Hello,

We sell construction toys online and want a remote-control tracked bulldozer with a log grapple in front and a ripper behind, complete with its hand-held transmitter. It is for children from about six. We expect to sell 100,000 sets a year. This is a cheap toy: the price decides the sale, yet one return eats the profit on several sets.

It must drive forwards and back and turn on the spot, on hard floors and short-pile carpet, at 0.15 to 0.3 m/s, and climb a 15-degree ramp with its load. The fork carries 50 g and stays where the child leaves it. The working gear should look and move like a real machine's; how it is worked is up to you.

With the grapple lowered, open or shut, the vehicle must fit into 420 x 120 x 175 mm of carton. For small hands, the transmitter's body may be 125 x 90 mm at most. Postage limits the whole set to 800 g with batteries.

Parents will put in ordinary AA cells (up to 14.5 mm round and 50.5 mm long). Plan on 4.5 V in the vehicle, about 4 W in driving, and half an hour of driving on one set. A cell put in backwards must do no harm.

Parcels are thrown, and children lift a toy by whatever sticks out, the grapple included. Vehicle and transmitter must survive a drop from 900 mm. The toy is used indoors. It must meet EN 71, EN IEC 62115 and the radio rules for a licence-free band.

The maker will be a general toy factory with its own toolroom, moulding, spraying, printing and assembly lines. It buys die castings, pressed and turned metal, wire goods, rubber, textiles, motors, assembled circuit boards and packaging from firms nearby.

Please send us a proposal.

Kind regards,
Purchasing

---

**What the drive has to do**

I take the vehicle at 0.5 kg and the transmitter at 0.13 kg, with cells. The ramp asks little: even if the vehicle weighed the full 0.8 kg, 0.85 kg x 9.81 x sin 15° is 2.2 N for both tracks. Turning on the spot is harder, as the tracks scrub sideways. But a track can't push harder than it grips: with a friction of 0.8 and half of the loaded 5.4 N on each, that is 2.2 N. At the belt's 20 mm radius a side needs 0.043 N m at most, besides the belt's own drag.

**Real tracks, and tools moved by hand**

Hidden wheels with loose dummy tracks would be cheaper, but a track that doesn't carry the toy looks wrong. I let the belts drive. One motor per side gives travel and turning without a steering mechanism.

Powering boom, clamp and ripper would take three more motors and more radio channels, which a cheap toy can't bear. They are set by hand and held by friction.

The carton's width gives two 24 mm belts with 52 mm between them. The chassis fits in that gap, about 46 mm wide inside.

**Two motors in 46 mm**

A size 130 motor is 25 mm long and its shaft adds 9 mm. Two in line need 68 mm, so they lie side by side and face opposite ways. Each drives its own train, and the trains run on four 2 mm steel pins, two of them shared. The two case halves are then one moulding, turned about. A centre plate keeps the trains apart.

The stages are 8:32 and three times 10:30, or 108:1. At 90% a stage, 0.7 mN m from the motor becomes 0.05 N m at the wheel, and 11,400 rpm becomes 106 rpm, or 0.22 m/s. Leaving out one 3:1 stage would give 0.018 N m and 0.66 m/s: too weak and too fast.

A stalled motor puts 0.22 N m on the output, or 20.6 N on the last teeth. At module 0.7, 5.2 mm of shared face and a form factor of 0.2, the pinion's teeth see 28 MPa. At module 0.5 the smaller wheel would raise this to about 55 MPa, close to what acetal bears. With 0.7, and about 32 MPa in the stage before it, there is no need for a slip clutch.

**Belts, wheels and shafts**

Fourteen fins on each wheel's inner half drive the 46 lugs of the TPE belt. The belt is stretched 1.8% over fixed centres, which saves a tensioner. All four wheels are the same moulding, pressed on 3 mm steel shafts. The shaft's ends are reduced to 2.8 mm, so that their knurls pass the bearings.

The drive shaft leaves its acetal bush 12 mm inside the belt's middle. With 20 N of belt load it sees 20 x 12 / 2.65 = 90 MPa, which mild steel bears easily. Separate idler shafts let the tracks turn against each other.

**A grapple that stays put**

Payload and grapple, about 0.1 kg at 0.14 m, and the arms' own weight put 0.16 N m on the boom's pivot. A detent would hold only in steps, and plain plastic pressed on plastic relaxes. Four 8 x 2 O-rings, squeezed by about a fifth between axle and saddle, should hold 0.55 N m. Smaller O-rings hold clamp and ripper.

The boom swings 50 degrees. A fork fixed to it would curl as far. The rocker and two links raise this to about 60, with the tines nearly level at the floor. They earn their place mainly as the moving "hydraulics" that the brief asks for.

The links' pivots are moulded pegs, not pins. Some have flats, and enter through keyways at an angle that the linkage never reaches. The rest are sprung in. The clamp's long legs are too limp to stay in by themselves, so a steel pin locks each one.

**Cells, radio and wiring**

Three AA cells give 4.5 V. Two motors at 0.5 A and 4 V take 4 W. One stalls at 4.5 V / 3.15 ohm = 1.4 A, so each has a resettable fuse that trips at 1 A. Lips stand 0.8 mm before the contact plates: a plus nub reaches past them, the flat end of a reversed cell does not.

The receiver lies above the cells. One pair of wires runs to each motor through a notch in the gearbox, and the aerial lead rises into the seat's back. The transmitter has two AA cells and two sticks, which press four rubber-dome buttons. Its aerial is a steel wire with a curled tip.

**Moulds for 100,000 sets**

At this volume nearly everything is injection moulded, mostly in ABS with 1.6 mm walls and 0.6 to 1 degree of draft. The cab is split along its middle, so that the side windows open in the direction of draw. Handrails are PP, which bends rather than snaps. Gears are acetal, and the motor pinions PA6. Contacts are stamped brass, shafts and pins headed steel. Motors, switches, O-rings, gear pins and screws are bought; all 39 ordinary screws are one size, 2.6 x 8.

**Putting it together**

The gearbox is closed first, as a unit. Contacts, switch, receiver and gearbox go into the chassis and are wired. Then come bushes, side frames, idler shafts and wheels, and the belts are stretched on. The body is screwed down, the boom laid in its saddle and its cap screwed on. Cab, ripper and cells follow.

Parents open only the battery doors, each with a captive screw in a brass insert. A repairer can open cab, body and transmitter by their screws, but wheels and hinge pins are pressed for good, and the wheels lock the gearbox in.

**Check against the brief**

- Carton: met. The vehicle is 102 mm wide and 153 high, and at most about 372 long with the clamp open, against 120, 175 and 420.
- Transmitter: met, about 109 x 76 mm against 125 x 90.
- Mass: about 630 g estimated against 800, which leaves 170 for packaging; to be weighed.
- Speed: 0.22 m/s by calculation at the rated load, against 0.15 to 0.3. Unloaded at 4.5 V the motors would reach 13,000 x 4.5 / 3.7 = 15,800 rpm, or 0.31 m/s, so the speed on fresh cells has to be worked out with the measured belt drag.
- Ramp and turning: at most 0.043 N m a side against 0.05 rated and 0.22 at stall. Grip and belt drag are to be tested, above all on carpet, since the door screw's head clears the floor by only 3.9 mm.
- 50 g held: 0.55 against 0.16 N m at the boom; the rings' friction is an estimate, to be tested after storage and wear.
- 4.5 V and 4 W: met by calculation. Half an hour takes 0.5 Ah; to be tested with cheap cells.
- AA cells: met. The bays take 14.5 x 50.5 mm, at a pitch of 14.9.
- Reversed cell: blocked by the lips; to be tested with cells of several makes.
- Lifting by the grapple: 8 N at the front of the fork's sides pulls the tilt link with about 50 N, or under 4 MPa in its eye. Pegs and clamp are to be tested, and so are ripper, handrails and exhaust, which children will also lift by.
- 900 mm drop, EN 71, EN IEC 62115 and radio: to be tested.
- Price: not costed; moulds, parts and assembly have to be priced before release.

Some weak spots stay open. The ripper's teeth stop 15 mm above the floor, so they only scratch at heaps; to dig like a real one it needs longer shanks and more swing. The sticks switch and don't regulate speed. All sets share one frequency, so two in a room disturb each other; the buyer must be asked whether separate channels are wanted. The belts can't be retightened, so their pull after long storage must be measured, and nothing is sealed. The fixed aerial needs its own room in the carton.

design.py (build123d, millimetres) builds the pieces and their assembly, and ends with product, the parts list, where each made piece names the folder of its shop programs. Its other words: bodies: what moves as one, the first standing still; joins: how the copies of a body hold; joints: a tree, each at 0 in the pose drawn; holds_by: the pair that keeps a setting, or hand, or load; stops: copies that meet at the end of a range; loops: pins that close a linkage; couples: gears, screws, belts and cables; followers: pushed along until they touch; rolls: how it runs on the floor; springs: their two ends; cables: drawn only; order: each copy with the way it comes from, and how far; show: about six seconds of the product at work; along: threaded on before the wire is fixed; beside: lies by the product; in_place: wound, tied or threaded where it sits; yearly: how many are made in a year; spec: the ratings, loads, sizes and flows of such a product; drives: what moves each axis; tools: tool points with their payload. Part 1 of 3:

FILE: design.py
"""Radio-controlled tracked loader with log grapple and ripper, and its two-stick transmitter."""
import functools
import math

from build123d import *

# x runs from the front axle to the rear; an outline is a list of corners (u, v) or (u, v, radius).

# Mouldings and screws
WALL, DRAFT, DEEP_DRAFT, SHUT_OFF = 1.6, 1.0, 0.6, 3
SCREW_D, SCREW_L, HEAD_D = 2.6, 8, 4.9  # pan-head screw for plastics, used everywhere but at the cell doors
PILOT, PILOT_L, CLEAR, BOSS, WELL = 2.15, 7.6, 3.0, 5.5, 5.4
SIDES = (-1, 1)

# Running gear
WHEELBASE, AXLE_Z = 145, 22.5
MIDDLE = WHEELBASE / 2
WHEEL_R, WHEEL_TEETH, WHEEL_Y, WHEEL_W, DRUM_R, FIN_W, FLANGE_AT = 19, 14, 26.5, 22, 16, 10.5, 16
BELT_Y, BELT_W, BELT_T, GROUSER, SHOES = 26, 24, 2, 1.5, 48
LUGS, LUG_H, BELT_STRETCH = 46, 2.2, 1.8  # each end of the belt is drawn so far into its wheel, which stretches it by 1.8% to 4.5 N
SHAFT_D, SHAFT_L, SHAFT_Y, SHAFT_PRESS, SHAFT_RUN = 3, 48, 0.8, 2.76, 3.15
KNURL_D, KNURL_L, SHAFT_LEAD = 2.8, 8, 0.3  # both ends are reduced, so that their knurls pass the bearings
RIB_Y, BEARING_D, BUSH_Y, BUSH_BORE = 9, 7, (18.2, WHEEL_Y - 0.3), 3.1
FRAME_Y, FRAME_FACE, FRAME_SEAT, FRAME_BEAM = 40, 8.5, 4.5, (-52, 52, 18, 34)
ROLLER_X, ROLLER_Z, ROLLER_R = (-37.5, -12.5, 12.5, 37.5), 35, 8.5
BOGIE_Z, BOGIE_R, BOGIE_HALF = (8.5, 9.5, 9.5, 8.5), 4.7, 4.6
EYE_X, EYE_Z, EYE_D = [16.4 * (k - 2.5) for k in range(6)], 26.5, 6.5

# Gearbox: u across the train, v along it, z outward from the middle
MODULE, CENTRES, LAST_MODULE, LAST_CENTRES, BACKLASH = 0.5, 10.15, 0.7, 14.2, 0.14  # backlash in modules; the last stage bears 28 MPa at stall
PINION_TEETH, FIRST_TEETH, SMALL_TEETH, LARGE_TEETH = 8, 32, 10, 30
RATIO = FIRST_TEETH / PINION_TEETH * (LARGE_TEETH / SMALL_TEETH) ** 3
GEAR_PIN_D, GEAR_PIN_L, GEAR_BORE, GEAR_NOSE, GEAR_FLOAT, PLATE_T = 2, 40, 2.1, 0.35, 0.15, 1.4
THIRD_Z, SECOND_Z, FIRST_Z = (0.85, 6.9, 10.2), (5.95, 10.7, 14), (9.75, 14.5, 17.4)  # a cluster's inner end, the start of its wheel and its outer end
OUTPUT_Z, OUTPUT_HUB, PLATE_RING_Z, PINION_Z = (1.1, 6.4), 6, 3.6, 13.8
TRAIN_LEAN, TRAIN_FORK = 62, 50
CASE_IN, CASE_OUT, CASE_PAD, CASE_WAIST, CASE_WALL = 19, 20.5, 22.6, 11.7, 1.5
CASE_SCREWS, CASE_DOWEL, CASE_TUBE, WIRE_U = ((16.3, 9.5), (4.5, 55)), (10, 54.3), (15, 19.5), 10.5
MOTOR_BOSS = 6.1
MOTOR_D, MOTOR_FLATS, MOTOR_L, MOTOR_CAP, MOTOR_SHAFT, MOTOR_Z, MOTOR_TAB = 20.1, 15.1, 25, 5, 9, 9.3, 6.6  # size 130

# Cell bays: x along the cells, z = 0 on the door's seat
CELL_D, CELL_L, CELL_PITCH, CELL_Z = 14.3, 50.3, 14.9, 7.6  # IEC LR6 (AA)
BAY_HALF, BAY_H, HOOKS_W, DOOR_TILT, DOOR_PULL = 28.25, 15.1, 24, 10, 1.8
DOOR_SCREW_X, DOOR_END = -BAY_HALF - 4.3, BAY_HALF + 2.8
DOOR_THREAD, DOOR_PITCH, DOOR_SCREW_L, DOOR_NECK, INSERT_L = 2.5, 0.45, 10, 1.8, 4  # captive screw, as EN IEC 62115 asks, in a brass insert
DOOR_BOSS, INSERT_Z = 5.4, DOOR_SCREW_L - WALL - INSERT_L
CONTACT_T, CONTACT_W, CONTACT_Z, CONTACT_TAB, BARB = 0.5, 11, (3.8, 14), (2.5, 20), 0.3
LIP = 0.8  # the slots' lips stand so far before a plate: the shortest plus nub (1.0) reaches it, a reversed cell does not
CELL_SPRING = dict(wire=0.45, outer=4.8, active_coils=4, free_length=8.5, fitted_length=2 * BAY_HALF - 2 * CONTACT_T - CELL_L)

# Chassis
CHASSIS_Y, CHASSIS_IN, BELLY_Z, CHASSIS_TOP, LEDGE_Y = 24.5, 23.1, 6, 59.5, 30.6
FLOOR_Z = BELLY_Z + WALL
BAY_X, SWITCH_X, SWITCH_Z, SWITCH_EARS, SWITCH_TRAVEL = 63.25, 23, 15.4, 9.5, 3
RECEIVER, RECEIVER_Z, RECEIVER_HOLES, BOARD_T = (45, 35), 32.5, (19, 14), 1.6
SKIRT = [(145.4, CHASSIS_TOP), (149.7, 43.5), (161, 41), (168.8, 49), (195, 42.7)]
NOSE_SLOPE, NOSE_WALL_X = [(19.5, CHASSIS_TOP), (6, 44, 6), (-7, 41, 4), (-7.8, BELLY_Z)], -6.5
FRONT_POST, REAR_POST, EAR_Z, SLEEVE_Z = (38.5, 26.2), (157, 26.8), (44.5, 51), 44.5

# Body
DECK_X, DECK_Y, DECK_Z, SADDLE_Y, CAB_X = 20, 31, 68, 29.5, (66.8, 140.2)
SIDE_BOX_Y, SIDE_BOX_Z, STEP_Y, STEP_Z = 22.1, 76.7, 26.5, 81.3
NOSE = (7, 20, 62.8)  # front, half width, lower edge
HOOD_SIDE = [(140.4, 36), (189.9, 36), (189.2, 51, 2), (186.3, 53.5, 1), (185, 89.3, 3), (166, 104.2, 3), (141.3, 104.2, 2)]
HOOD_Y, HOOD_Z, HOOD_LEAN, HOOD_TOP = 25.5, 40, 6.2, 104.2
VENT_COLUMNS, VENT_ROWS, VENT_H = ((158.2, 161.4), (163.1, 169.6), (171.3, 177.6)), [57.8 + 2.1 * k for k in range(10)], 1.1
STACK_X, STACK_Y, STACK_Z, CLEANER_Z, CLEANER_PLUG = 161.5, 8.5, 103.2, 11.5, (8.8, 7)
TOWER_X, TOWER_Y, BARREL_R, HUB_D, HUB_RUN, AXLE_D = (38.2, 66), 13.3, 7.2, 10, 10.3, 8
RING_CORD, RING_PITCH, RING_GROOVE = 2, 2.5, (11.1, 5.6)
RING_Y = [RING_PITCH * (k - 1.5) for k in range(4)]
CAP_T, CAP_SCREWS = 2.6, [(x, s * 8.5) for x in (43, 62.9) for s in SIDES]
TAIL_SLOT_X, TAIL_SLOT_Y, GUSSET_X, GUSSET_Y, GUSSET_Z = 63, (13.7, 21.7), 31, (15.6, 19.4), 62
SEAT_SCREWS, AERIAL_HOLE = ((96, -19), (96, 19)), (124, 0)

# Cab
CAB_Y, CAB_FOOT, CAB_TOP, CAB_LEAN = 33, 57, 144, 4.5
CAB_SIDE = [(CAB_X[0], 45), (CAB_X[1], 45), (CAB_X[1], 100, 100), (137.4, CAB_TOP, 12), (75.8, CAB_TOP, 7), (CAB_X[0], 93, 60)]
DOOR_WINDOW = [(76, 73.2, 2.5), (94, 73.2, 2.5), (108.4, 100.5, 5), (108.4, 135, 4), (84.2, 135, 6), (76, 93, 30)]
SMALL_WINDOW = [(114.8, 102.6, 1.5), (128.8, 102.6, 1.5), (128.8, 135.4, 1.5), (114.8, 135.4, 1.5)]
TOOL_BOX = [(98.4, CAB_FOOT), (139.6, CAB_FOOT), (139.6, 99.5, 1), (111.2, 99.5, 1), (98.4, 68.7, 2)]
CAB_SCREWS, CAB_PEGS, PEG_D = ((82.2, 136.5), (111.6, 139.6), (132.3, 73.5)), ((80, 63.4), (125, 63.4)), 3
ROOF_SCREWS, ROOF_SEAT = ((92, -13), (121, -13)), 141.3
RAIL_D, RAIL_INSET, RAIL_FEET = 3.2, 3, ((67.1, 78.7), (68.8, 102.5), (73.7, 130.3))
RAIL_PEG, RAIL_GRIP, RAIL_HEAD = 2.4, 2.2, (4.8, 2.5, 1.6)  # pegs that are staked inside the cab
ROOF_X, ROOF_Y, ROOF_Z, LAMP_X, LAMP_Y = (72, 150), 25.7, (138.4, 152), (66.6, 89), (13, 28.6)

# Boom and linkage: the pivots, as (x, z)
ROOT, ANCHOR, KNEE, TIP = (53, 82), (42, 92), (-2.2, 117), (-59, 80.5)
ROCKER_AT, ROCKER_TOP, ROCKER_FOOT, HEEL = (-20, 120.5), (-28.5, 138.5), (-10.3, 85.5), (-39, 100.5)
CLAMP_AT, RIPPER_AT, SPACER_AT = (-64, 139), (182, 39.5), (-47.5, 87)
BOOM_RANGE, CLAMP_RANGE, RIPPER_RANGE = (-28.5, 21.5), (-40, 30), (-10, 15)
ARM_Y, ARM_HEEL, ARM_BELLY = (14, 21), ((57, 72), (65, 75.5)), ((46.5, 76.6), (-1.4, 102))
ARM_TAIL = (41.6, 56), (48.5, 54.3)  # reaches through the deck to the upper stop, 24 from the pivot
CLEVIS_Y, ROCKER_Y, LINK_T, LINK_R, ROCKER_TURN, ROCKER_WEB = (2.4, 5.6), 5, 4.2, 3.8, 108, (-21, 4)
# The pivots are moulded pegs. Those with flats pass a keyway into their eyes at an angle that the linkage never reaches
PIVOT_D, PIVOT_RUN, KEY_FLATS, KEY_WALL, KEY_SKEW, FORK_KEY = 4, 4.2, 2.8, 1.2, 30, 90
ROCKER_PEG_Y = 0.8  # the links' eyes are sprung in between the rocker's pegs, which bends its cheeks by 1.3

# Grapple: the fork is drawn about its pivot, turned so that its mouth looks up
FORK_TURN, FORK_Y, FORK_IN, FORK_WALL, FORK_LIP, LUG_Y = 30, 49.2, 46.5, 1.8, 33.5, (21.35, 25.1)
FORK_SHELL = [(-44.5, 60), (-29.5, 3.3, 23.5), (23.3, 11.8, 3), (34.2, 60)]
FORK_SIDE = [(-42.5, 48, 1), (-30.3, 3.1, 24), (23.4, 11.7, 3), (32, 50, 1), (30.4, 51), (30.4, 58.6, 5), (19.6, 58.6, 5.3), (19.6, 51, 3), (21.4, 47, 6),
             (19.5, 22, 20), (-19, 21.5, 20), (-33.5, 42, 20), (-36.3, 48, 1)]
FORK_SLOTS, FORK_RIBS = (-40.5, 0, 40.5), (-28, 0, 28)
CLAW = [(-65.2, -6, 2.6), (-59.7, -6, 2.6), (-58, 17.5, 20), (-34, 30.5, 24), (-10.5, 15.6), (-4.5, 15.3), (-4.5, -4.5, 4.4), (4.5, -4.5, 4.4), (4.5, 20.5, 8),
        (-6, 25.5, 1), (-9.5, 24.3), (-35, 36.5, 28), (-64.2, 21, 25)]
CLAW_Y, CLAW_OUT, LEG_OUT, CLAMP_PEG = 41.8, 45, 46.1, 4.2
CLAMP_NUB = (4.5, 8.6, 0.8)  # x, z and radius; the opened clamp rests with it on a tab of the fork
CLAMP_RING, CLAMP_SEAT = (4, 1.5), (7.6, 0.9)  # O-rings, squeezed between the legs and the fork's ears, keep the clamp's setting
CLAMP_PIN_D, CLAMP_PIN_HEAD, CLAMP_PIN_L, CLAMP_PIN_PRESS = 2, (5.6, 0.8), 5, 1.97  # a pin in each peg draws the ear onto its O-ring, and keeps the leg from springing out
CLAMP_PEG_END = FORK_Y - CLAMP_PIN_HEAD[1] - 0.1  # the pin's head seats here, and lies flush in the ear

# Ripper, drawn about its pivot, turned so that its teeth point down
RIPPER_TURN, SHANK_Y, SHANK_T = -14, 30.75, 4.4
RIPPER_TAIL, STOP_FROM, STOP_T = (9, 2.2), 6.3, 2.7
RIPPER_IN, RIPPER_BOSS = 28.65, 9.2  # the arms' inner faces at the hinge
PIN_D, PIN_HEAD, LONG_PIN, PIN_KNURL, PIN_PRESS, PIN_RUN = 3, (4.6, 0.8), 10, 2.6, 2.96, 3.2  # hinge pins, sunk in the arms
PIVOT_RING, RIPPER_SEAT = (2.8, 1.5), (5.3, 1.7)  # O-rings in counterbores, squeezed 23% on the pins, hold 0.046 N m
SHANK = [(18.5, -2.5), (27.6, 0.5), (27.9, -10.6, 1), (30.4, -11.6, 1), (32.4, -10.6, 1), (35, 1), (37.4, 2.2, 0.5), (36.9, 5.4, 0.5), (35.2, 5), (34.5, 7.4, 0.5),
         (30.8, 6.5), (30.1, 8.6, 0.5), (17, 5.4)]

# Transmitter: drawn about the middle of its underside, the aerial toward +y
TX_AT, TX_TURN = (-21.5, -153.3), 26
TX_Y, TX_SIDE, TX_Z, TX_SEAM, TX_ROUND = (-42, 34), ((50, -42), (54.2, -14), (44.5, 34)), (2.4, 30), 19.5, (7.5, 10)
PLATEAU, PLATEAU_H = [(0, -3.5, 5), (31, -37.5, 10), (43.5, -17, 30), (46, 15, 25), (34, 30.5, 17), (14, 29.5, 17), (0, 14, 2)], 3
STICK_X, STICK_Y, STICK_Z, STICK_RANGE, STICK_D, STICK_H, DRUM = 25, 9, 21, 16, 7.4, 32, (11.6, 5.5)
DISH_R, DOME_R, DOME_TOP = 16.5, 13.4, 36
TRUNNION_D, TRUNNION_Y, STICK_SPRING_X, BUTTON_X, BUTTON_H, BUTTON_TRAVEL = 3, 7, 6.5, 12.6, 5, 1
TX_BAY_Y, TX_BOARD, TX_BOARD_Z, TX_BOARD_HOLES = -25.1, (-42, 42, -7.8, 30.5), 10, ((-7, -3.5), (-3, 25.5))
TX_SCREWS, TX_FEET = ((43.5, -29), (46.6, 3)), ((39, -37), (33, 27))
LAMP_AT, AERIAL_FOOT, AERIAL_D = (39.2, 27.5), (6, 28), 0.8
STICK_SPRING = dict(wire=0.35, outer=4, active_coils=7, free_length=13, fitted_length=STICK_Z - TX_BOARD_Z - BOARD_T)
AERIAL_EYE = [(88.7, 58.8, 116.1), (86.2, 58.9, 114.5), (85.7, 57, 115.1)]  # the tip is curled, so that it cannot prick
AERIAL_RUN = [(*AERIAL_FOOT, 9), (*AERIAL_FOOT, TX_SEAM - 0.5), (AERIAL_FOOT[0], 56, TX_SEAM - 0.5), (14, 60, 69), (88, 56, 117), *AERIAL_EYE]
AERIAL_BENDS = (2, 14, 26, 1.2, 1.2, 1.2)


# Sketches and features that the pieces share

def turn(point, angle, about=(0, 0)):
    """A point of a sketch, turned anticlockwise."""
    moved = (Vector(*point[:2]) - Vector(*about)).rotate(Axis.Z, angle) + Vector(*about)
    return moved.X, moved.Y


def seen_from(origin, point, angle=0):
    """A place on the vehicle's side, in the frame of a piece that is drawn about origin and turned by angle."""
    return turn((point[0] - origin[0], point[1] - origin[1]), -angle)


def rect(u0, u1, v0, v1, radius=0):
    return [(u0, v0, radius), (u1, v0, radius), (u1, v1, radius), (u0, v1, radius)]


def outline(corners, inset=0):
    """The face within the corners, moved inward by inset."""
    points = [Vector(*corner[:2]) for corner in corners]
    hand = math.copysign(1, sum(a.cross(b).Z for a, b in zip(points, points[1:] + points[:1])))
    pieces = []
    for k, point in enumerate(points):
        come, go = (point - points[k - 1]).normalized(), (points[(k + 1) % len(points)] - point).normalized()
        bend = math.atan2(come.cross(go).Z, come.dot(go))
        point += Vector(-come.Y - go.Y, come.X + go.X) * (hand * inset / (1 + come.dot(go)))
        radius = corners[k][2] if len(corners[k]) > 2 else 0
        radius = radius and max(radius - inset * math.copysign(1, hand * bend), 0.6 if inset > 0.5 else 0.2)
        reach = radius * math.tan(abs(bend) / 2)
        crown = point + (go - come).normalized() * radius * (1 / math.cos(bend / 2) - 1) if radius else None
        pieces.append((point - come * reach, crown, point + go * reach))
    return joined(pieces if hand > 0 else [piece[::-1] for piece in pieces[::-1]])


def wrap(circles):
    """The face within a taut line round circles (u, v, radius), taken anticlockwise; a negative radius is a hollow."""
    normals = []
    for a, b in zip(circles, circles[1:] + circles[:1]):
        run = Vector(b[0] - a[0], b[1] - a[1])
        normals.append(run.normalized().rotate(Axis.Z, -math.degrees(math.acos((a[2] - b[2]) / run.length))))
    pieces = []
    for k, (u, v, radius) in enumerate(circles):
        come, go = normals[k - 1], normals[k]
        sweep = math.degrees(math.atan2(come.cross(go).Z, come.dot(go))) % math.copysign(360, radius)
        pieces.append(tuple(Vector(u, v) + way * radius for way in (come, come.rotate(Axis.Z, sweep / 2), go)))
    return joined(pieces)


def joined(pieces):
    """The face within arcs (start, crown, end) and sharp corners, joined by straight lines."""
    edges = []
    for (start, crown, end), following in zip(pieces, pieces[1:] + pieces[:1]):
        if crown is not None:
            edges.append(Edge.make_three_point_arc(start, crown, end))
        if (following[0] - end).length > 1e-6:
            edges.append(Edge.make_line(end, following[0]))
    return Face(Wire(edges))


def prism(axis, sketch, start, end, draft=0, inset=0, edge=0):
    """A sketch drawn along an axis from start to end, narrowing by draft; edge rounds its far end. Sketches lie in (y, z), (x, z) or (x, y)."""
    face = outline(sketch, inset) if isinstance(sketch, list) else sketch
    plane = {"x": Plane.YZ.offset(start), "y": Plane.XZ.offset(-start), "z": Plane.XY.offset(start)}[axis]
    solid = extrude(face, abs(end - start), dir=(0, 0, 1), taper=draft, mode=Mode.PRIVATE).solid()
    if edge:
        solid = solid.fillet(edge, solid.faces().sort_by(Axis.Z)[-1].edges())
    return (solid.mirror(Plane.XY) if (end > start) == (axis == "y") else solid).moved(plane.location)


def rod(axis, at, d, start, end, draft=0, edge=0):
    """A round boss, pin or hole of diameter d at start, narrowing by draft toward end."""
    origin = {"x": (start, *at), "y": (at[0], start, at[1]), "z": (*at, start)}[axis]
    way, length = Vector(*(float(axis == name) for name in "xyz")) * math.copysign(1, end - start), abs(end - start)
    solid = Solid.make_cone(d / 2, d / 2 - length * math.tan(math.radians(draft)), length) if draft else Solid.make_cylinder(d / 2, length)
    if edge:
        solid = solid.fillet(edge, solid.faces().sort_by(Axis.Z)[-1].edges())
    return solid.moved(Plane(origin, z_dir=way).location)


def pilot(axis, at, mouth, end):
    """The cored hole in which a screw forms its thread."""
    return rod(axis, at, PILOT, mouth, end, DEEP_DRAFT)


def lead_in(at, d, mouth, way):
    """The countersink at the mouth of a bore along z, which runs that way."""
    return rod("z", at, d + 0.9, mouth, mouth + way * 0.6, 45)


def turned(corners):
    """A section in (radius, z), revolved about z."""
    return revolve(Plane.XZ * outline(corners), Axis.Z, mode=Mode.PRIVATE).solid()


def taper(half, start, end, draft=DEEP_DRAFT):
    """All within half of the middle plane at the height start, narrowing by draft toward the height end."""
    far = half - abs(end - start) * math.tan(math.radians(draft))
    return prism("x", [(-half, start), (half, start), (far, end), (-far, end)], -200, 250)


def cheek(sketch, y0, y1, wide, narrow):
    """A lug of that side view between y0 and y1, drafted from the height wide to the height narrow."""
    y0, y1 = sorted((y0, y1))
    lean = abs(wide - narrow) * math.tan(math.radians(DEEP_DRAFT))
    return prism("y", sketch, y0 - 1, y1 + 1) & prism("x", [(y0, wide), (y1, wide), (y1 - lean, narrow), (y0 + lean, narrow)], -200, 250)


def pad(*solids):
    add(list(solids))


def cut(*solids):
    add(list(solids), mode=Mode.SUBTRACT)


def dome(at, d, high):
    """A spherical cap that stands on the point at and looks up."""
    radius = (d * d / 4 + high * high) / (2 * high)
    return Solid.make_sphere(radius, Plane((at[0], at[1], at[2] + high - radius)), angle1=math.degrees(math.asin(1 - high / radius)))


def make_ring(bore, cord):
    with BuildPart() as ring:
        Torus((bore + cord) / 2, cord / 2)
    return ring.part


def keyed_peg(axis, at, angle, start, end):
    """A pivot's peg with two flats, which lie at that angle in the sketch."""
    flats = [turn((at[0] + u, at[1] + v), angle, at) for u, v, _ in rect(-PIVOT_D, PIVOT_D, -KEY_FLATS / 2, KEY_FLATS / 2)]
    return rod(axis, at, PIVOT_D, start, end, edge=0.3) & prism(axis, flats, start, end)


def keyed_eye(at, s, faces, way):
    """The bore in a lug between two faces, and the keyway that leads to it on the inner one, from above or from below."""
    inner, outer = faces
    keyway = rect(at[0] - KEY_FLATS / 2 - 0.16, at[0] + KEY_FLATS / 2 + 0.16, *sorted((s * (inner - 0.5), s * (outer - KEY_WALL + 0.05))))
    return [rod("y", at, PIVOT_RUN, s * (inner - 0.5), s * (outer + 1)), prism("z", keyway, at[1] + way * 6, at[1], DEEP_DRAFT)]


# Cell bays, doors and contacts

def cell_rows(cells):
    return [CELL_PITCH * (k - (cells - 1) / 2) for k in range(cells)]


def hook_rows(cells):
    return [y + CELL_PITCH / 2 for y in cell_rows(cells)[:-1]]


def hook_spans(cells):
    half = HOOKS_W / 2 / (cells - 1)
    return [(y - half, y + half) for y in hook_rows(cells)]


def bay_contacts(cells):
    """Each contact plate as (end of the bay, middle, width): bridges put the cells in series."""
    rows, plates = cell_rows(cells), []
    plates += [(-1 if k % 2 == 0 else 1, y, CONTACT_W + CELL_PITCH) for k, y in enumerate(hook_rows(cells))]
    return plates + [(1, rows[0], CONTACT_W), (-1 if cells % 2 else 1, rows[-1], CONTACT_W)]


def bay_room(cells, grow=0):
    half = CELL_PITCH * cells / 2 + 0.3
    lean = (BAY_H + WALL) * math.tan(math.radians(DEEP_DRAFT))
    across = [(-half - grow, -WALL), (half + grow, -WALL), (half + grow - lean, BAY_H + grow, 4.5 + grow), (lean - half - grow, BAY_H + grow, 4.5 + grow)]
    along = [(-BAY_HALF - grow - lean, -WALL), (BAY_HALF + grow + lean, -WALL), (BAY_HALF + grow, BAY_H + grow), (-BAY_HALF - grow, BAY_H + grow)]
    return prism("x", across, -40, 40) & prism("y", along, -40, 40)


def door_outline(cells):
    half, front, ear = CELL_PITCH * cells / 2 + 0.1, -BAY_HALF - 1.2, DOOR_SCREW_X - 3.2
    return [(DOOR_END, -half, 1), (DOOR_END, half, 1), (front, half, 1), (front, 3.4, 1), (ear, 3.4, 3), (ear, -3.4, 3), (front, -3.4, 1), (front, -half, 1)]


def hook_windows(cells):
    return [prism("z", rect(BAY_HALF - 1, DOOR_END + 0.35, y0 - 0.5, y1 + 0.5), -WALL, 3.6, SHUT_OFF) for y0, y1 in hook_spans(cells)]


def make_bay(cells, place):
    """Adds a cell bay to the piece in hand: seat, room, contact slots, hook windows and the boss for the door screw's insert."""
    half, screw = CELL_PITCH * cells / 2 + 0.3, (DOOR_SCREW_X, 0)
    with BuildPart() as walls:
        pad(bay_room(cells, WALL), prism("z", rect(DOOR_SCREW_X - 5, DOOR_END + 3, -half - 1.2, half + 1.2, 1), -WALL, WALL, DRAFT))
        pad(rod("z", screw, DOOR_BOSS + 3.4, 0, INSERT_Z + 1.3, DRAFT), rod("z", screw, 7.4, INSERT_Z, INSERT_Z + INSERT_L + 2.2, DRAFT))
    with BuildPart() as room:
        pad(bay_room(cells), prism("z", door_outline(cells), -WALL - 3, 0, inset=-0.2))
        pad(prism("z", rect(DOOR_SCREW_X - 3.9, DOOR_SCREW_X, -1.6, 1.6, 0.5), -WALL - 3, 0, DRAFT))  # room for a fingernail, and for the scar of the door's gate
        for end, y, width in bay_contacts(cells):
            for s in SIDES:
                edge, wall, lip = y + s * (width / 2 + BARB / 2), end * BAY_HALF, end * (BAY_HALF - CONTACT_T - LIP)
                rib = [(wall + end, edge), (wall - end * 0.55, edge), (wall - end * 0.55, edge - s), (lip, edge - s), (lip, edge + s * 2.1), (wall + end, edge + s * 2.1)]
                cut(prism("z", rib, BAY_H + 1, CONTACT_Z[0], DEEP_DRAFT))
            if width == CONTACT_W:
                pad(prism("z", rect(*sorted((end * BAY_HALF, end * (BAY_HALF - 1.1))), y - 1.6, y + 1.6), BAY_H - 1, BAY_H + WALL + 1))
        pad(*hook_windows(cells), rod("z", screw, DOOR_BOSS + 0.6, -0.5, INSERT_Z, DRAFT), rod("z", screw, DOOR_THREAD + 1, 0, INSERT_Z + INSERT_L + 1))
    pad(walls.part.moved(place))
    cut(room.part.moved(place))


def make_door(cells):
    """The screw is run through the door's thread, and then hangs in it by its neck; the boss bears on the insert."""
    screw = DOOR_SCREW_X, 0
    with BuildPart() as door:
        pad(prism("z", door_outline(cells), 0, -WALL, DRAFT), rod("z", screw, DOOR_BOSS, 0, INSERT_Z, DRAFT))
        for span in hook_spans(cells):
            hook = [(DOOR_END + x, z) for x, z in ((-WALL, 0), (0, 0), (0, WALL + 0.2), (2.3, WALL + 0.4), (2.3, 3.3), (0.1 - WALL, 3.3))]
            pad(prism("y", hook, *span))
        cut(*(prism("z", rect(x, x + 1.2, -8, 8), -WALL - 0.1, -WALL + 0.4) for x in (-22, -19, -16)))  # thumb grip
        cut(rod("z", screw, DOOR_THREAD, 1, -3), rod("z", screw, DOOR_THREAD + 0.4, INSERT_Z, 0, DEEP_DRAFT))
    return door.part


def make_battery_door():
    return make_door(3)


def make_transmitter_door():
    return make_door(2)


def cross_recess():
    return prism("z", rect(-1.3, 1.3, -0.3, 0.3), 3, 1), prism("z", rect(-0.3, 0.3, -1.3, 1.3), 3, 1)


def make_door_screw():
    radius, neck, tip = DOOR_THREAD / 2, DOOR_NECK / 2, -DOOR_SCREW_L
    with BuildPart() as screw:
        pad(turned([(0, tip), (radius - 0.3, tip), (radius, tip + 0.3), (radius, tip + INSERT_L), (neck, tip + INSERT_L), (neck, 0), (DOOR_THREAD, 0), (DOOR_THREAD, 2.1, 1), (0, 2.1)]))
        cut(*cross_recess())
    return screw.part


def make_door_insert():
    with BuildPart() as insert:
        with BuildSketch():
            Circle((DOOR_THREAD + 1) / 2)
            Circle(DOOR_THREAD / 2, mode=Mode.SUBTRACT)
        extrude(amount=-INSERT_L)
    return insert.part


def contact_outline(width):
    low, high = CONTACT_Z
    tab, top = CONTACT_TAB[0] / 2, CONTACT_TAB[1]
    lug = [(tab, high, 0.4), (tab, top, 1), (-tab, top, 1), (-tab, high, 0.4)] if width == CONTACT_W else []
    edge = [(width / 2, low, 0.5), (width / 2, high - 3.5), (width / 2 + BARB, high - 3.2), (width / 2, high - 1.7), (width / 2, high, 1.5)]  # the barb bites 0.1 into the slot
    return [*edge, *lug, *((-u, *rest) for u, *rest in edge[::-1])]


def make_contact(width):
    with BuildPart() as contact:
        extrude(outline(contact_outline(width)), CONTACT_T, dir=(0, 0, 1))
    return contact.part


def make_bridge_contact():
    return make_contact(CONTACT_W + CELL_PITCH)


def make_end_contact():
    return make_contact(CONTACT_W)


def make_coil(sizes):
    with BuildPart() as coil:
        with BuildSketch():
            Circle(sizes["outer"] / 2)
            Circle(sizes["outer"] / 2 - sizes["wire"], mode=Mode.SUBTRACT)
        extrude(amount=sizes["fitted_length"])
    return coil.part


def make_cell_spring():
    return make_coil(CELL_SPRING)


# Chassis and running gear

BAY_PLACE = Pos(BAY_X, 0, FLOOR_Z)
CASE_MOUNT = turn((WHEELBASE - CASE_TUBE[0], AXLE_Z + CASE_TUBE[1]), TRAIN_LEAN, (WHEELBASE, AXLE_Z))  # between the belt's runs, clear of its lugs
RECEIVER_POSTS = [(BAY_X + a * RECEIVER_HOLES[0], b * RECEIVER_HOLES[1]) for a, b in ((-1, -1), (1, 1), (-1, 1), (1, -1))]
FRAME_POSTS = [(MIDDLE + x, EYE_Z) for x in (EYE_X[0], EYE_X[-1])]


def tub_room(grow=0):
    side = [(19.4, 62), (20, FLOOR_Z), (162.9, FLOOR_Z, 1.4), (163.4, 30.6, 1.6), (180.6, 30.6, 3), (185.4, 34.7, 2), (185.9, 62)]
    return prism("y", side, -30, 30, inset=-grow) & taper(CHASSIS_IN + grow, 63, 0)


def nose_room(grow=0):
    side = [(-6.25, 4), (18.4, 4), (17.8, 55), (6.8, 42.5, 6), (-5.5, 39.7, 2.4)]
    return prism("y", side, -30, 30, inset=-grow) & taper(CHASSIS_IN + grow, 3, 60)


def between_guards():
    return taper(CHASSIS_IN + 0.2, 63, -20)


def chassis_bores(s):
    """What the slide on that side pierces: idler bearing, axle bush, gearbox screw, ripper pin with its O-ring, and the frame posts' pilots."""
    return [rod("y", (0, AXLE_Z), SHAFT_RUN, s * 30, s * (RIB_Y - 0.5)), rod("y", (WHEELBASE, AXLE_Z), BEARING_D + 0.1, s * 30, s * 22), rod("y", CASE_MOUNT, CLEAR, s * 30, s * 22),
            rod("y", RIPPER_AT, PIN_RUN, s * 30, s * 22), rod("y", RIPPER_AT, RIPPER_SEAT[0], s * 30, s * (RIPPER_IN - 0.3 - RIPPER_SEAT[1])),
            *(pilot("y", at, s * (FRAME_Y + FRAME_SEAT + 0.5), s * (CHASSIS_Y + 3)) for at in FRAME_POSTS)]


def ripper_stops():
    """A horseshoe round the ripper's tail, open toward the hinge; each of its cheeks ends the range one way."""
    length, half = RIPPER_TAIL
    place = lambda reach, off, angle: turn((RIPPER_AT[0] - reach, RIPPER_AT[1] + off), -angle, RIPPER_AT)
    cheek_line = [(length + 2.2, half + STOP_T), (2.6, half + STOP_T), (2.6, half - 0.05), (length + 0.7, half - 0.05)]
    lower, upper = ([place(reach, way * off, limit) for reach, off in cheek_line] for way, limit in zip(SIDES, RIPPER_RANGE))
    return [place(length + 2.8, 0, sum(RIPPER_RANGE) / 2), *lower, place(length + 0.8, 0, sum(RIPPER_RANGE) / 2), *upper[::-1]]


def make_chassis():
    rim = [(x, z - 0.15) for x, z in SKIRT[1:4]]
    side = [(164.5, BELLY_Z, 3), (165, 29, 1), (181.2, 29, 4), (187, 34, 3), (187.3, 44.4), *rim[::-1], (SKIRT[0][0] - 0.15, CHASSIS_TOP), *NOSE_SLOPE]
    ledges = (DECK_X + 0.5, CAB_X[0] - 0.5, LEDGE_Y), (CAB_X[0] - 2, CAB_X[1], SADDLE_Y)
    guard = [(NOSE_WALL_X, BELLY_Z), (NOSE_WALL_X, 39), (-20.5, 39, 11), (-20.5, BELLY_Z, 12)]
    rib_top = [(NOSE_WALL_X, 37), (-4, 40.8), (5.8, 43.6)]
    rib = [*rib_top, (5.2, AXLE_Z - 5, 5), (NOSE_WALL_X, AXLE_Z - 5)]
    cradle = [*rib_top, (5.4, AXLE_Z + 1), (4.1, AXLE_Z + 1), (0, AXLE_Z + 5.1), (-4.1, AXLE_Z + 1), (NOSE_WALL_X, AXLE_Z + 1)]  # holds a collar while its shaft is pressed in
    with BuildPart() as chassis:
        pad(prism("y", side, -CHASSIS_Y, CHASSIS_Y))
        pad(*((prism("y", guard, s * 22, s * CHASSIS_Y) - between_guards()) for s in SIDES))  # guards keep the belts on the idlers
        cut(tub_room(), nose_room())
        make_bay(3, BAY_PLACE)
        pad(cheek(rib, -0.9, 0.9, 43, 16))  # backs the idlers' shafts while their wheels are pressed on
        for s in SIDES:
            pad(*(prism("y", rect(x0, x1, CHASSIS_TOP - 1.8, CHASSIS_TOP), s * CHASSIS_Y, s * y, DRAFT) for x0, x1, y in ledges),
                cheek(rib, s * (RIB_Y - 0.2), s * (RIB_Y + 2), 43, 16), cheek(cradle, s * 4.1, s * 5.6, 43, 16),
                rod("y", (0, AXLE_Z), BEARING_D, s * 24, s * BUSH_Y[1]), rod("y", (WHEELBASE, AXLE_Z), BEARING_D + 4, s * 24, s * (BUSH_Y[1] - 0.2)),
                prism("z", rect(WHEELBASE - 6, WHEELBASE + 6, s * 10 - 0.6, s * 10 + 0.6), FLOOR_Z - 0.5, AXLE_Z - CASE_WAIST - CASE_WALL, DRAFT),  # the gearbox rests here until its bushes are in
                *(rod("y", at, 6.4, s * 24, s * (FRAME_Y + FRAME_SEAT), DEEP_DRAFT) for at in FRAME_POSTS),
                *(prism("y", rect(x - 0.7, x + 0.7, z - 7.4, z + 7.4), s * 24, s * (FRAME_Y - 0.5), DEEP_DRAFT) for x, z in FRAME_POSTS))  # webs brace the posts
            x, y = FRONT_POST
            pad(rod("z", (x, s * y), BOSS, CHASSIS_TOP - 1, DECK_Z - WALL, DEEP_DRAFT))
            x, y = REAR_POST
            pad(prism("z", [(x - 2.7, s * 23), (x + 2.7, s * 23), (x + 2.7, s * (y + 2.7), 2.6), (x - 2.7, s * (y + 2.7), 2.6)], *EAR_Z, DEEP_DRAFT),
                prism("z", rect(x - 2.7, x + 2.7, *sorted((s * 23, s * CHASSIS_Y))), 40, EAR_Z[0]))
            pad(rod("y", RIPPER_AT, RIPPER_BOSS, s * 24, s * (RIPPER_IN - 0.3), DRAFT),
                prism("y", ripper_stops(), s * 24, s * (SHANK_Y + 1), DEEP_DRAFT) - rod("y", RIPPER_AT, 2 * STOP_FROM, s * 35, s * (RIPPER_IN - 0.8), DRAFT))
            y0, y1 = (s * SWITCH_EARS + side * 3 for side in SIDES)
            pad(prism("z", [(19, y0), (SWITCH_X + 3, y0, 2.9), (SWITCH_X + 3, y1, 2.9), (19, y1)], FLOOR_Z - 1, SWITCH_Z, DRAFT))
        pad(*(rod("z", at, BOSS + 0.3, FLOOR_Z + BAY_H + 0.5, RECEIVER_Z, DRAFT) for at in RECEIVER_POSTS))
        slot = SHAFT_D / 2 + 0.2  # lets the shafts down to the bushes' seats, and is too narrow for the bushes
        cut(prism("y", [(WHEELBASE - slot, AXLE_Z), (WHEELBASE + slot, AXLE_Z), (WHEELBASE + slot + 0.4, 62), (WHEELBASE - slot - 0.4, 62)], -30, 30))
        cut(*(bore for s in SIDES for bore in chassis_bores(s)))
        cut(*(pilot("z", at, RECEIVER_Z, RECEIVER_Z - PILOT_L) for at in RECEIVER_POSTS[:2]),
            *(rod("z", at, 2.6, RECEIVER_Z, RECEIVER_Z - PILOT_L, DRAFT) for at in RECEIVER_POSTS[2:]),
            prism("z", rect(SWITCH_X - 1.8, SWITCH_X + 1.8, -1.8 - SWITCH_TRAVEL / 2, 1.8 + SWITCH_TRAVEL / 2, 0.3), 0, FLOOR_Z + 2))
        for s in SIDES:
            cut(pilot("z", (SWITCH_X, s * SWITCH_EARS), SWITCH_Z, FLOOR_Z - 0.6), pilot("z", (FRONT_POST[0], s * FRONT_POST[1]), DECK_Z - WALL, DECK_Z - WALL - PILOT_L),
                pilot("z", (REAR_POST[0], s * REAR_POST[1]), EAR_Z[1], EAR_Z[0]))
    return chassis.part


def make_wheel():
    """Drive wheel and idler. z = 0 is the inner end, whose fins drive the belt's lugs; the shaft is pressed to the bottom of the bore."""
    face, hub, bottom = WHEEL_W - 0.8, 3.3, SHAFT_Y + SHAFT_L - WHEEL_Y
    with BuildPart() as wheel:
        pad(turned([(DRUM_R - 1.35, 0), (DRUM_R - 0.15, 0), (DRUM_R, FLANGE_AT), (WHEEL_R - 1.45, FLANGE_AT), (WHEEL_R - 1.35, FIN_W), (WHEEL_R - 0.08, FIN_W), (WHEEL_R, FLANGE_AT + 1.5),
                    (DRUM_R - 0.3, FLANGE_AT + 1.5), (DRUM_R - 0.4, WHEEL_W, 0.6), (DRUM_R - 1.9, WHEEL_W, 0.4), (DRUM_R - 2, face), (9.6, face), (9.3, face + 0.3), (4.7, face + 0.3),
                    (4.4, face + 3.2, 2.6), (0.8, face + 3.5), (0.6, face + 2.9), (0, face + 2.9), (0, bottom), (SHAFT_PRESS / 2, bottom),
                    (SHAFT_PRESS / 2, bottom - KNURL_L + 0.4), (1.65, bottom - KNURL_L - 0.4), (1.8, 0), (hub - 0.2, 0), (hub, face - 1.5), (DRUM_R - 1.7, face - 1.5)]))
        fin = prism("z", rect(DRUM_R - 1, WHEEL_R - 0.1, -0.85, 0.85, 0.5), FLANGE_AT, 0, DEEP_DRAFT)
        tooth = prism("z", rect(DRUM_R - 1.6, WHEEL_R, -0.9, 0.9, 0.8), FLANGE_AT + 1.5, WHEEL_W, DRAFT)
        with PolarLocations(0, WHEEL_TEETH):
            add([fin, tooth, dome((11.6, 0, face - 0.2), 2.1, 0.8)])
        with PolarLocations(7.3, 12):
            add(dome((0, 0, face + 0.1), 2.1, 0.8))
    return wheel.part


def belt_line(grow):
    """The belt's inner face round both wheels and over the outer rollers, moved outward by grow."""
    roller, end = ROLLER_R + 0.2 + grow, MIDDLE - BELT_STRETCH
    return wrap([(end, AXLE_Z, WHEEL_R + grow), (ROLLER_X[-1], ROLLER_Z, roller), (ROLLER_X[0], ROLLER_Z, roller), (-end, AXLE_Z, WHEEL_R + grow)])


def make_track_belt():
    """z = 0 is the inner edge. Along the belt's middle line the lugs have the pitch of the wheels' fins."""
    line = belt_line(BELT_T / 2).outer_wire()
    start = line.param_at_point((0, ROLLER_Z + ROLLER_R + 0.2 + BELT_T / 2, 0))

    def spots(count, phase):
        places = [(start + (k + phase) / count) % 1 for k in range(count)]
        return [Plane(line.position_at(p), x_dir=line.tangent_at(p) * -1, z_dir=(0, 0, 1)).location for p in places]

    top, tip = BELT_T / 2 + GROUSER, -BELT_T / 2 - LUG_H
    grouser = prism("z", [(-1.1, 0), (1.1, 0), (0.6, top), (-0.6, top)], 0, BELT_W)
    blocks = [prism("z", [(-2.1, 0), (2.1, 0), (1.3, top - 0.2), (-1.3, top - 0.2)], z, z + 3) for z in (0, BELT_W - 3)]
    lug = prism("z", [(-2.4, 0), (-1.9, tip), (1.9, tip), (2.4, 0)], 0, FIN_W)
    with BuildPart() as belt:
        extrude(belt_line(BELT_T) - belt_line(0), BELT_W, dir=(0, 0, 1))
        pad(*(grouser.moved(spot) for spot in spots(SHOES, 0.5)), *(block.moved(spot) for spot in spots(SHOES, 0) for block in blocks))
        pad(*(lug.moved(spot) for spot in spots(LUGS, 0.5)))
    return belt.part


def frame_skin(inset):
    """Bar, beam, rollers and bogies of the side frame, as one tray."""
    start, reach = -1 if inset else 0, MIDDLE - WHEEL_R - 1
    bar = [(-reach - 3, 11, 1), (reach + 3, 11, 1), (reach - 0.6, AXLE_Z, 20), (reach + 3, 34, 1), (-reach - 3, 34, 1), (-reach + 0.6, AXLE_Z, 20)]
    x0, x1, z0, z1 = FRAME_BEAM
    solids = [prism("z", bar, start, 4 - inset, DRAFT, inset), prism("z", rect(x0, x1, z0, z1 - 0.2, 1), start, FRAME_FACE - inset, DRAFT, inset)]
    for x, z in zip(ROLLER_X, BOGIE_Z):
        solids.append(rod("z", (x, ROLLER_Z), 2 * (ROLLER_R - inset), start, 5.8 - inset, DRAFT))
        solids.append(prism("z", rect(x - 7.6, x + 7.6, z - 0.5, z0 + 4, 1), start, FRAME_FACE - 0.4 - inset, DRAFT, inset))
        solids += [rod("z", (x + s * BOGIE_HALF, z), 2 * (BOGIE_R + 0.1 - inset), start, FRAME_FACE + 1.2 - inset, DRAFT, 0 if inset else 1.2) for s in SIDES]
    return solids


def make_side_frame():
    x0, x1, z0, z1 = FRAME_BEAM
    with BuildPart() as frame:
        pad(*frame_skin(0))
        pad(prism("z", rect(x0, x1, z0, z1 - 0.2, 1), FRAME_FACE - 1, FRAME_FACE + 1, inset=0.25) - prism("z", rect(x0, x1, z0, z1 - 0.2, 1), 0, 20, inset=1.7))
        for x, z in zip(ROLLER_X, BOGIE_Z):
            pad(rod("z", (x, ROLLER_Z), 2 * ROLLER_R - 0.5, 5, 6.8) - rod("z", (x, ROLLER_Z), 2 * ROLLER_R - 3.4, 4, 8), rod("z", (x, ROLLER_Z - 0.6), 4.4, 5, FRAME_FACE + 1.8, 3, 1.4),
                dome((x, z + 3.9, FRAME_FACE - 0.6), 2.6, 1), *(dome((x + s * BOGIE_HALF, z, FRAME_FACE + 1), 5.6, 1.3) for s in SIDES))
        cut(*frame_skin(1.5))
        for x in (EYE_X[0], EYE_X[-1]):
            pad(rod("z", (x, EYE_Z), 9.4, FRAME_FACE - 1, 1.5, DRAFT))
            cut(rod("z", (x, EYE_Z), 6.3, 1, FRAME_SEAT, DEEP_DRAFT), rod("z", (x, EYE_Z), CLEAR, 0, 10), rod("z", (x, EYE_Z), EYE_D, 10, FRAME_SEAT + WALL, DRAFT))
        cut(*(rod("z", (x, EYE_Z), EYE_D, 10, 5) for x in EYE_X[1:-1]))
    return frame.part


def shaft_section():
    end = [(0, 0), (KNURL_D / 2 - SHAFT_LEAD, 0), (KNURL_D / 2, SHAFT_LEAD), (KNURL_D / 2, KNURL_L), (SHAFT_D / 2, KNURL_L + 0.2)]
    return end + [(r, SHAFT_L - z) for r, z in end[::-1]]


def make_axle_shaft():
    """Knurled on both reduced ends."""
    with BuildPart() as shaft:
        pad(turned(shaft_section()))
    return shaft.part


def make_axle_collar():
    with BuildPart() as collar:
        pad(turned([(SHAFT_PRESS / 2, 0), (3.4, 0), (3.5, KNURL_L), (SHAFT_PRESS / 2 + 0.3, KNURL_L), (SHAFT_PRESS / 2, KNURL_L - 0.3)]))
    return collar.part


def make_axle_bush():
    """The drive axle's outer bearing. It passes through the chassis wall into the gearbox, and so pins the two together; the wheel's hub keeps it in."""
    bore, radius, length = BUSH_BORE / 2, BEARING_D / 2, BUSH_Y[1] - BUSH_Y[0]
    with BuildPart() as bush:
        pad(turned([(bore + 0.3, 0), (radius - 0.3, 0), (radius, 0.8), (radius, length), (bore, length), (bore, 0.5)]))
    return bush.part


# Gearbox

SECOND_AT = (0, LAST_CENTRES + CENTRES)
TRAIN = [(0, 0), (0, LAST_CENTRES), SECOND_AT, *(turn((0, SECOND_AT[1] + k * CENTRES), -TRAIN_FORK, SECOND_AT) for k in (1, 2))]  # output, three pins, motor
GEAR_PINS = [*TRAIN[1:4], (-TRAIN[3][0], TRAIN[3][1])]


def gear_outline(teeth, module=MODULE):
    """Involute teeth, 20 degrees, with fully rounded roots. Pinions are shifted out against undercut, and wheels are thinned by the backlash.

    The contact ratio is 1.45, and stays over 1.15 when all the bearings' play opens the centres.
    """
    shift, addendum, thinned = (0.4, 0.95, 0) if teeth < 17 else (-0.1, 1.15, BACKLASH)
    pitch = module * teeth / 2
    base, root, tip = pitch * math.cos(math.radians(20)), pitch + module * (shift - 1.35), pitch + module * (shift + addendum)
    involute = lambda radius: math.tan(angle := math.acos(min(base / radius, 1))) - angle
    thick = module * (math.pi / 2 + 2 * shift * math.tan(math.radians(20)) - thinned)
    half = lambda radius: math.degrees(thick / (2 * pitch) + involute(pitch) - involute(radius))
    foot = root + 0.55 * module
    flank, pieces = (max(foot, base), (max(foot, base) + tip) / 2, tip), []
    for k in range(teeth):
        at = lambda radius, angle: Vector(radius, 0).rotate(Axis.Z, 360 * k / teeth + angle)
        pieces += [tuple(at(r, -half(r)) for r in flank), tuple(at(r, half(r)) for r in flank[::-1]), (at(foot, half(foot)), at(root, 180 / teeth), at(foot, 360 / teeth - half(foot)))]
    return joined(pieces)


def make_motor_pinion():
    with BuildPart() as pinion:
        extrude(gear_outline(PINION_TEETH), MOTOR_Z + MOTOR_SHAFT - PINION_Z, dir=(0, 0, 1))
        cut(rod("z", (0, 0), 1.95, -1, 6))  # on the motor's knurled 2 mm shaft
    return pinion.part


def make_cluster(teeth, heights, pinion_module=MODULE):
    """A pinion and a wheel in one. z = 0 is the nose, which runs on the centre plate."""
    _, wheel, end = (z - heights[0] for z in heights)
    with BuildPart() as gear:
        pad(rod("z", (0, 0), 3.8, GEAR_NOSE, 0), prism("z", gear_outline(SMALL_TEETH, pinion_module), GEAR_NOSE, wheel), prism("z", gear_outline(teeth), wheel, end))
        cut(rod("z", (0, 0), MODULE * teeth - 4.6, end, wheel + 1.8, 3) - rod("z", (0, 0), 5.2, wheel + 1, wheel + 5, 3), rod("z", (0, 0), GEAR_BORE, -1, 12))
    return gear.part


def make_first_gear():
    return make_cluster(FIRST_TEETH, FIRST_Z)


def make_reduction_gear():
    return make_cluster(LARGE_TEETH, SECOND_Z)


def make_third_gear():
    return make_cluster(LARGE_TEETH, THIRD_Z, LAST_MODULE)

def make_output_gear():
    """Pressed flush on the shaft. z = 0 is the hub's inner end, which runs in the centre plate's ring."""
    low, high = (z - SHAFT_Y for z in OUTPUT_Z)
    with BuildPart() as gear:
        pad(prism("z", gear_outline(LARGE_TEETH, LAST_MODULE), low, high))
        cut(rod("z", (0, 0), 16, low, high - 2, 3))
        pad(rod("z", (0, 0), OUTPUT_HUB, high, 0, edge=0.3), rod("z", (0, 0), OUTPUT_HUB, high, KNURL_L))
        cut(rod("z", (0, 0), SHAFT_PRESS, -1, KNURL_L + 1), lead_in((0, 0), SHAFT_PRESS - 0.3, KNURL_L, -1))
    return gear.part


def by_motor(along, across, hand=1):
    """A place beside a motor's axis: along the train and across it. hand -1 is the other side's motor."""
    u, v = turn((across, along), -TRAIN_FORK)
    return hand * (TRAIN[4][0] + u), TRAIN[4][1] + v


MOTOR_ROOM = MOTOR_FLATS / 2 + 0.3, MOTOR_D / 2 + 0.3
CASE_TOP = by_motor(MOTOR_ROOM[0], -MOTOR_ROOM[1])[1]


def around_train(far_end):
    """An outline round the output gear and up to the motors, where it goes on by those corners; it is symmetric about v."""
    crook = (CASE_WAIST - by_motor(0, MOTOR_ROOM[1])[0]) / math.sin(math.radians(TRAIN_FORK))
    half = [(CASE_WAIST, -CASE_WAIST, CASE_WAIST - 0.5), (*by_motor(crook, MOTOR_ROOM[1]), 2.5), *far_end]
    return half + [(-u, v, r) for u, v, r in half[::-1]]


def case_outline():
    flat, end = MOTOR_ROOM
    return around_train([(*by_motor(flat, end), 3), (*by_motor(flat, -end), 3)])


def wire_notch():
    return prism("z", rect(-WIRE_U - 2.2, -WIRE_U + 2.2, CASE_TOP - 3, CASE_TOP + 3), CASE_OUT + 0.5, 15.8, SHUT_OFF)


def plate_core(s):
    """The drafted hole for a first gear's pin, which is narrowest next to that gear."""
    return rod("z", (s * TRAIN[3][0], TRAIN[3][1]), GEAR_BORE + 0.18, -s * PLATE_T / 2, s * (FIRST_Z[0] - GEAR_FLOAT), DEEP_DRAFT)


def make_centre_plate():
    """Stands between the two trains: it steadies pins and motors while the case is shut, bears both output gears, and backs the shafts when the wheels are pressed on."""
    flat, end, face = MOTOR_FLATS / 2 + 0.1, MOTOR_D / 2 + 0.1, PLATE_T / 2
    horn = by_motor(4, -end)
    with BuildPart() as plate:
        pad(prism("z", around_train([(*by_motor(-flat, MOTOR_ROOM[1]), 0.6), (*by_motor(-flat, -end), 3), (*horn, 0.6), (horn[0], CASE_TOP, 0.6)]), -face, face, inset=0.08))
        for s in SIDES:
            first = s * TRAIN[3][0], TRAIN[3][1]
            pad(rod("z", TRAIN[0], OUTPUT_HUB + 2.8, 0, s * PLATE_RING_Z, DRAFT),
                *(rod("z", at, 4.4, 0, s * (heights[0] - GEAR_FLOAT), DEEP_DRAFT) for at, heights in ((TRAIN[2], SECOND_Z), (first, FIRST_Z))))
        for s in SIDES:
            cut(rod("z", TRAIN[0], OUTPUT_HUB + 0.12, s * face, s * 5), plate_core(s), rod("z", TRAIN[2], GEAR_BORE + 0.12, face + s * 7, face, DEEP_DRAFT))
        cut(rod("z", TRAIN[1], GEAR_BORE, -1, 1), prism("z", rect(-8, 8, -20, 0.7 - CASE_WAIST), -1, 1))  # the flat keeps the gate's scar off the case
    return plate.part


def pin_boss(at, mouth, thrust=None, toward=0):
    """A gear pin's boss with its funnel. Where the next wheel passes, in the direction toward, only the far half goes on down to the gear."""
    boss = rod("z", at, 5.6, CASE_IN + 0.5, mouth, DEEP_DRAFT) - lead_in(at, GEAR_BORE, mouth, 1)
    if thrust:
        far_half = [turn((at[0] + u, at[1] + v), toward, at) for u, v, _ in rect(-4, 4, -4, 0)]
        boss += (rod("z", at, 5.6, CASE_IN + 0.5, thrust, DEEP_DRAFT) & prism("z", far_half, mouth, thrust, DEEP_DRAFT)) - rod("z", at, GEAR_BORE + 1, thrust, mouth, DEEP_DRAFT)
    return boss


def motor_seat(hand, face):
    """A sleeve from the wall down to one end of a motor, which centres the boss there."""
    at = by_motor(0, 0, hand)
    return rod("z", at, MOTOR_BOSS + 3, CASE_IN + 0.5, face, DEEP_DRAFT).cut(rod("z", at, MOTOR_BOSS + 0.08, face, CASE_IN + 1, DEEP_DRAFT), lead_in(at, MOTOR_BOSS, face, 1))


def make_gearbox_half():
    """Holds one train and the tail of the other train's motor; two of them, face to face, make the case."""
    (u0, v0), (u1, v1) = CASE_SCREWS
    tubes, thrust, flange = [(s * CASE_TUBE[0], CASE_TUBE[1]) for s in SIDES], OUTPUT_Z[1] + 0.2, BUSH_Y[0] - 1.4
    window = [by_motor(0, 0), by_motor(-3, 6.2), by_motor(-7, 0), by_motor(-3, -6.2)]  # the first gear reaches the pinion here; the sleeve still wraps 230 degrees
    plate_ribs = [*(rect(s * CASE_WAIST - 1.3, s * CASE_WAIST + 1.3, v0 - 0.75, v0 + 0.75) for s in SIDES), rect(-0.75, 0.75, CASE_TOP - 2, CASE_TOP + 1)]
    with BuildPart() as case:
        pad(prism("z", case_outline(), 0, CASE_OUT, DEEP_DRAFT, -CASE_WALL, 1), *(rod("z", at, BOSS + 0.8, 0, CASE_PAD, DEEP_DRAFT) for at in tubes))
        pad(*(prism("z", rect(*sorted((s * 8, s * (u0 + 3))), v0 - 3, CASE_TUBE[1], 2), 0, WALL, DRAFT) for s in SIDES),
            prism("z", rect(-CASE_DOWEL[0] - 2.6, CASE_DOWEL[0] + 2.6, CASE_TOP - 2, v1 + 3, 2), 0, WALL, DRAFT))
        pad(*(rod("z", (-u, v), BOSS, 0, 8, DRAFT) for u, v in CASE_SCREWS), prism("z", rect(-u0 + 1.5, -CASE_WAIST, v0 - 1.6, v0 + 1.6), 0, 7.5, DRAFT),
            prism("z", rect(-u1 - 1.6, -u1 + 1.6, CASE_TOP, v1 - 1.5), 0, 7.5, DRAFT))
        cut(prism("z", case_outline(), 0, CASE_IN, DEEP_DRAFT))
        pad(*(prism("z", rib, CASE_IN + 0.5, PLATE_T / 2, DEEP_DRAFT) for rib in plate_ribs))
        pad(rod("z", TRAIN[0], BEARING_D + 3.2, CASE_OUT - 0.5, CASE_PAD - 0.2, DRAFT), rod("z", TRAIN[0], BEARING_D + 3.2, CASE_IN + 0.5, flange, DRAFT),
            rod("z", TRAIN[0], OUTPUT_HUB + 3.2, BUSH_Y[0], thrust, DEEP_DRAFT))  # its rim is the output gear's thrust face
        pad(*(rod("z", at, 4.6, CASE_OUT - 0.5, CASE_OUT + 1, DRAFT) for at in GEAR_PINS), *(pin_boss(at, FIRST_Z[2] + GEAR_FLOAT) for at in GEAR_PINS[2:]),
            pin_boss(TRAIN[1], SECOND_Z[2] + 0.5, THIRD_Z[2] + GEAR_FLOAT), pin_boss(TRAIN[2], FIRST_Z[2] + 0.4, SECOND_Z[2] + GEAR_FLOAT, -TRAIN_FORK))
        pad(motor_seat(1, MOTOR_Z + 0.1) - prism("z", window, MOTOR_Z, CASE_IN + 1, DEEP_DRAFT), motor_seat(-1, MOTOR_L - MOTOR_Z + 0.1))
        pad(rod("z", CASE_DOWEL, 2.2, 0.5, -1.5, edge=0.4))
        cut(rod("z", TRAIN[0], BEARING_D - 0.05, BUSH_Y[0], 30), rod("z", TRAIN[0], OUTPUT_HUB + 0.5, thrust, flange, DEEP_DRAFT), wire_notch(),
            rod("z", TRAIN[0], SHAFT_D + 0.5, flange, BUSH_Y[0] + 1, DEEP_DRAFT), lead_in(TRAIN[0], SHAFT_D + 0.5, flange, 1),
            *(rod("z", at, GEAR_PIN_D + 0.13, SECOND_Z[2], GEAR_PIN_L / 2 + 0.25, DEEP_DRAFT) for at in GEAR_PINS),
            *(hole for at in tubes for hole in (pilot("z", at, CASE_PAD, CASE_PAD - PILOT_L), rod("z", at, 3.2, 0, CASE_PAD - PILOT_L - 1, DEEP_DRAFT))),
            rod("z", (-CASE_DOWEL[0], CASE_DOWEL[1]), 2.3, -1, 3), *(pilot("z", (-u, v), 0, 8) for u, v in CASE_SCREWS), *(rod("z", at, CLEAR, -1, 3) for at in CASE_SCREWS))
    return case.part


def make_motor():
    """Size 130 can: front face on z = 0, flats facing y."""
    with BuildPart() as motor:
        for shrink, top, length in ((0, 0, MOTOR_L - MOTOR_CAP), (1, MOTOR_CAP - MOTOR_L, MOTOR_CAP)):
            with BuildSketch(Plane.XY.offset(top)):
                Circle((MOTOR_D - shrink) / 2)
                Rectangle(MOTOR_D + 1, MOTOR_FLATS - shrink, mode=Mode.INTERSECT)
            extrude(amount=-length)
        fillet(motor.faces().sort_by(Axis.Z)[-1].edges(), 0.9)
        pad(rod("z", (0, 0), MOTOR_BOSS, 0, 1.6), rod("z", (0, 0), MOTOR_BOSS, -MOTOR_L, -MOTOR_L - 1.5),
            *(prism("z", rect(s * MOTOR_TAB - 0.2, s * MOTOR_TAB + 0.2, -1, 1), -MOTOR_L, -MOTOR_L - 3) for s in SIDES))
        cut(rod("z", (0, 0), 2.04, 2, -2.6))
    return motor.part


def make_motor_shaft():
    with BuildPart() as shaft:
        pad(rod("z", (0, 0), 2, -2.5, MOTOR_SHAFT))
        chamfer(shaft.edges().group_by(Axis.Z)[-1], 0.2)
    return shaft.part


def make_gear_pin():
    with BuildPart() as pin:  # ISO 2338
        Cylinder(GEAR_PIN_D / 2, GEAR_PIN_L, align=(Align.CENTER, Align.CENTER, Align.MIN))
        chamfer(pin.edges().filter_by(GeomType.CIRCLE), 0.2)
    return pin.part


def make_screw():
    tip = 0.8 * SCREW_D
    with BuildPart() as screw:
        pad(turned([(0, -SCREW_L), (0.25, -SCREW_L), (SCREW_D / 2, tip - SCREW_L), (SCREW_D / 2, 0), (HEAD_D / 2, 0), (HEAD_D / 2, 2.1, 1), (0, 2.1)]))
        cut(*cross_recess())
    return screw.part


def make_cell():
    with BuildPart() as cell:
        pad(turned([(0, 0), (CELL_D / 2, 0, 0.5), (CELL_D / 2, CELL_L - 1.2, 0.5), (2.55, CELL_L - 1.2), (2.55, CELL_L), (0, CELL_L)]))
    return cell.part


def make_switch_body():
    """Slide switch with mounting ears; z = 0 under the ears, the knob points down."""
    with BuildPart() as switch:
        pad(prism("z", rect(-2.8, 2.8, -6.1, 6.1), -6, 0), prism("z", rect(-2.8, 2.8, -SWITCH_EARS - 2.7, SWITCH_EARS + 2.7, 2), 0, 0.5),
            *(prism("z", rect(-0.9, 0.9, y - 0.2, y + 0.2), 0.5, 4.5) for y in (-3.5, 0, 3.5)))
        cut(prism("z", rect(-1.55, 1.55, -1.5 - SWITCH_TRAVEL / 2, 1.5 + SWITCH_TRAVEL / 2), -7, -3.9), *(rod("z", (0, s * SWITCH_EARS), CLEAR, -1, 1) for s in SIDES))
    return switch.part


def make_switch_knob():
    with BuildPart() as knob:
        pad(prism("z", rect(-1.5, 1.5, -1.5, 1.5), -4, -10.5, edge=0.4))
    return knob.part


def make_receiver_board():
    with BuildPart() as board:
        with BuildSketch():
            RectangleRounded(*RECEIVER, 1.5)
            with Locations(*((x - BAY_X, y) for x, y in RECEIVER_POSTS[:2])):
                Circle(CLEAR / 2, mode=Mode.SUBTRACT)
        extrude(amount=BOARD_T)
    return board.part


# Body, cab and fittings

def hood_half(z):
    return HOOD_Y - (z - HOOD_Z) * math.tan(math.radians(HOOD_LEAN))


@functools.cache
def hood_skin(inset):
    side = [(x, z - 3 * inset if z < HOOD_Z else z, *r) for x, z, *r in HOOD_SIDE]
    hood = prism("y", side, -30, 30, inset=inset) & taper(hood_half(20) - inset, 20, 110, HOOD_LEAN)
    if inset:
        return hood
    return hood.fillet(1, [e for e in hood.edges() if abs(e.center().Y) > 5 and e.center().Z > HOOD_Z])
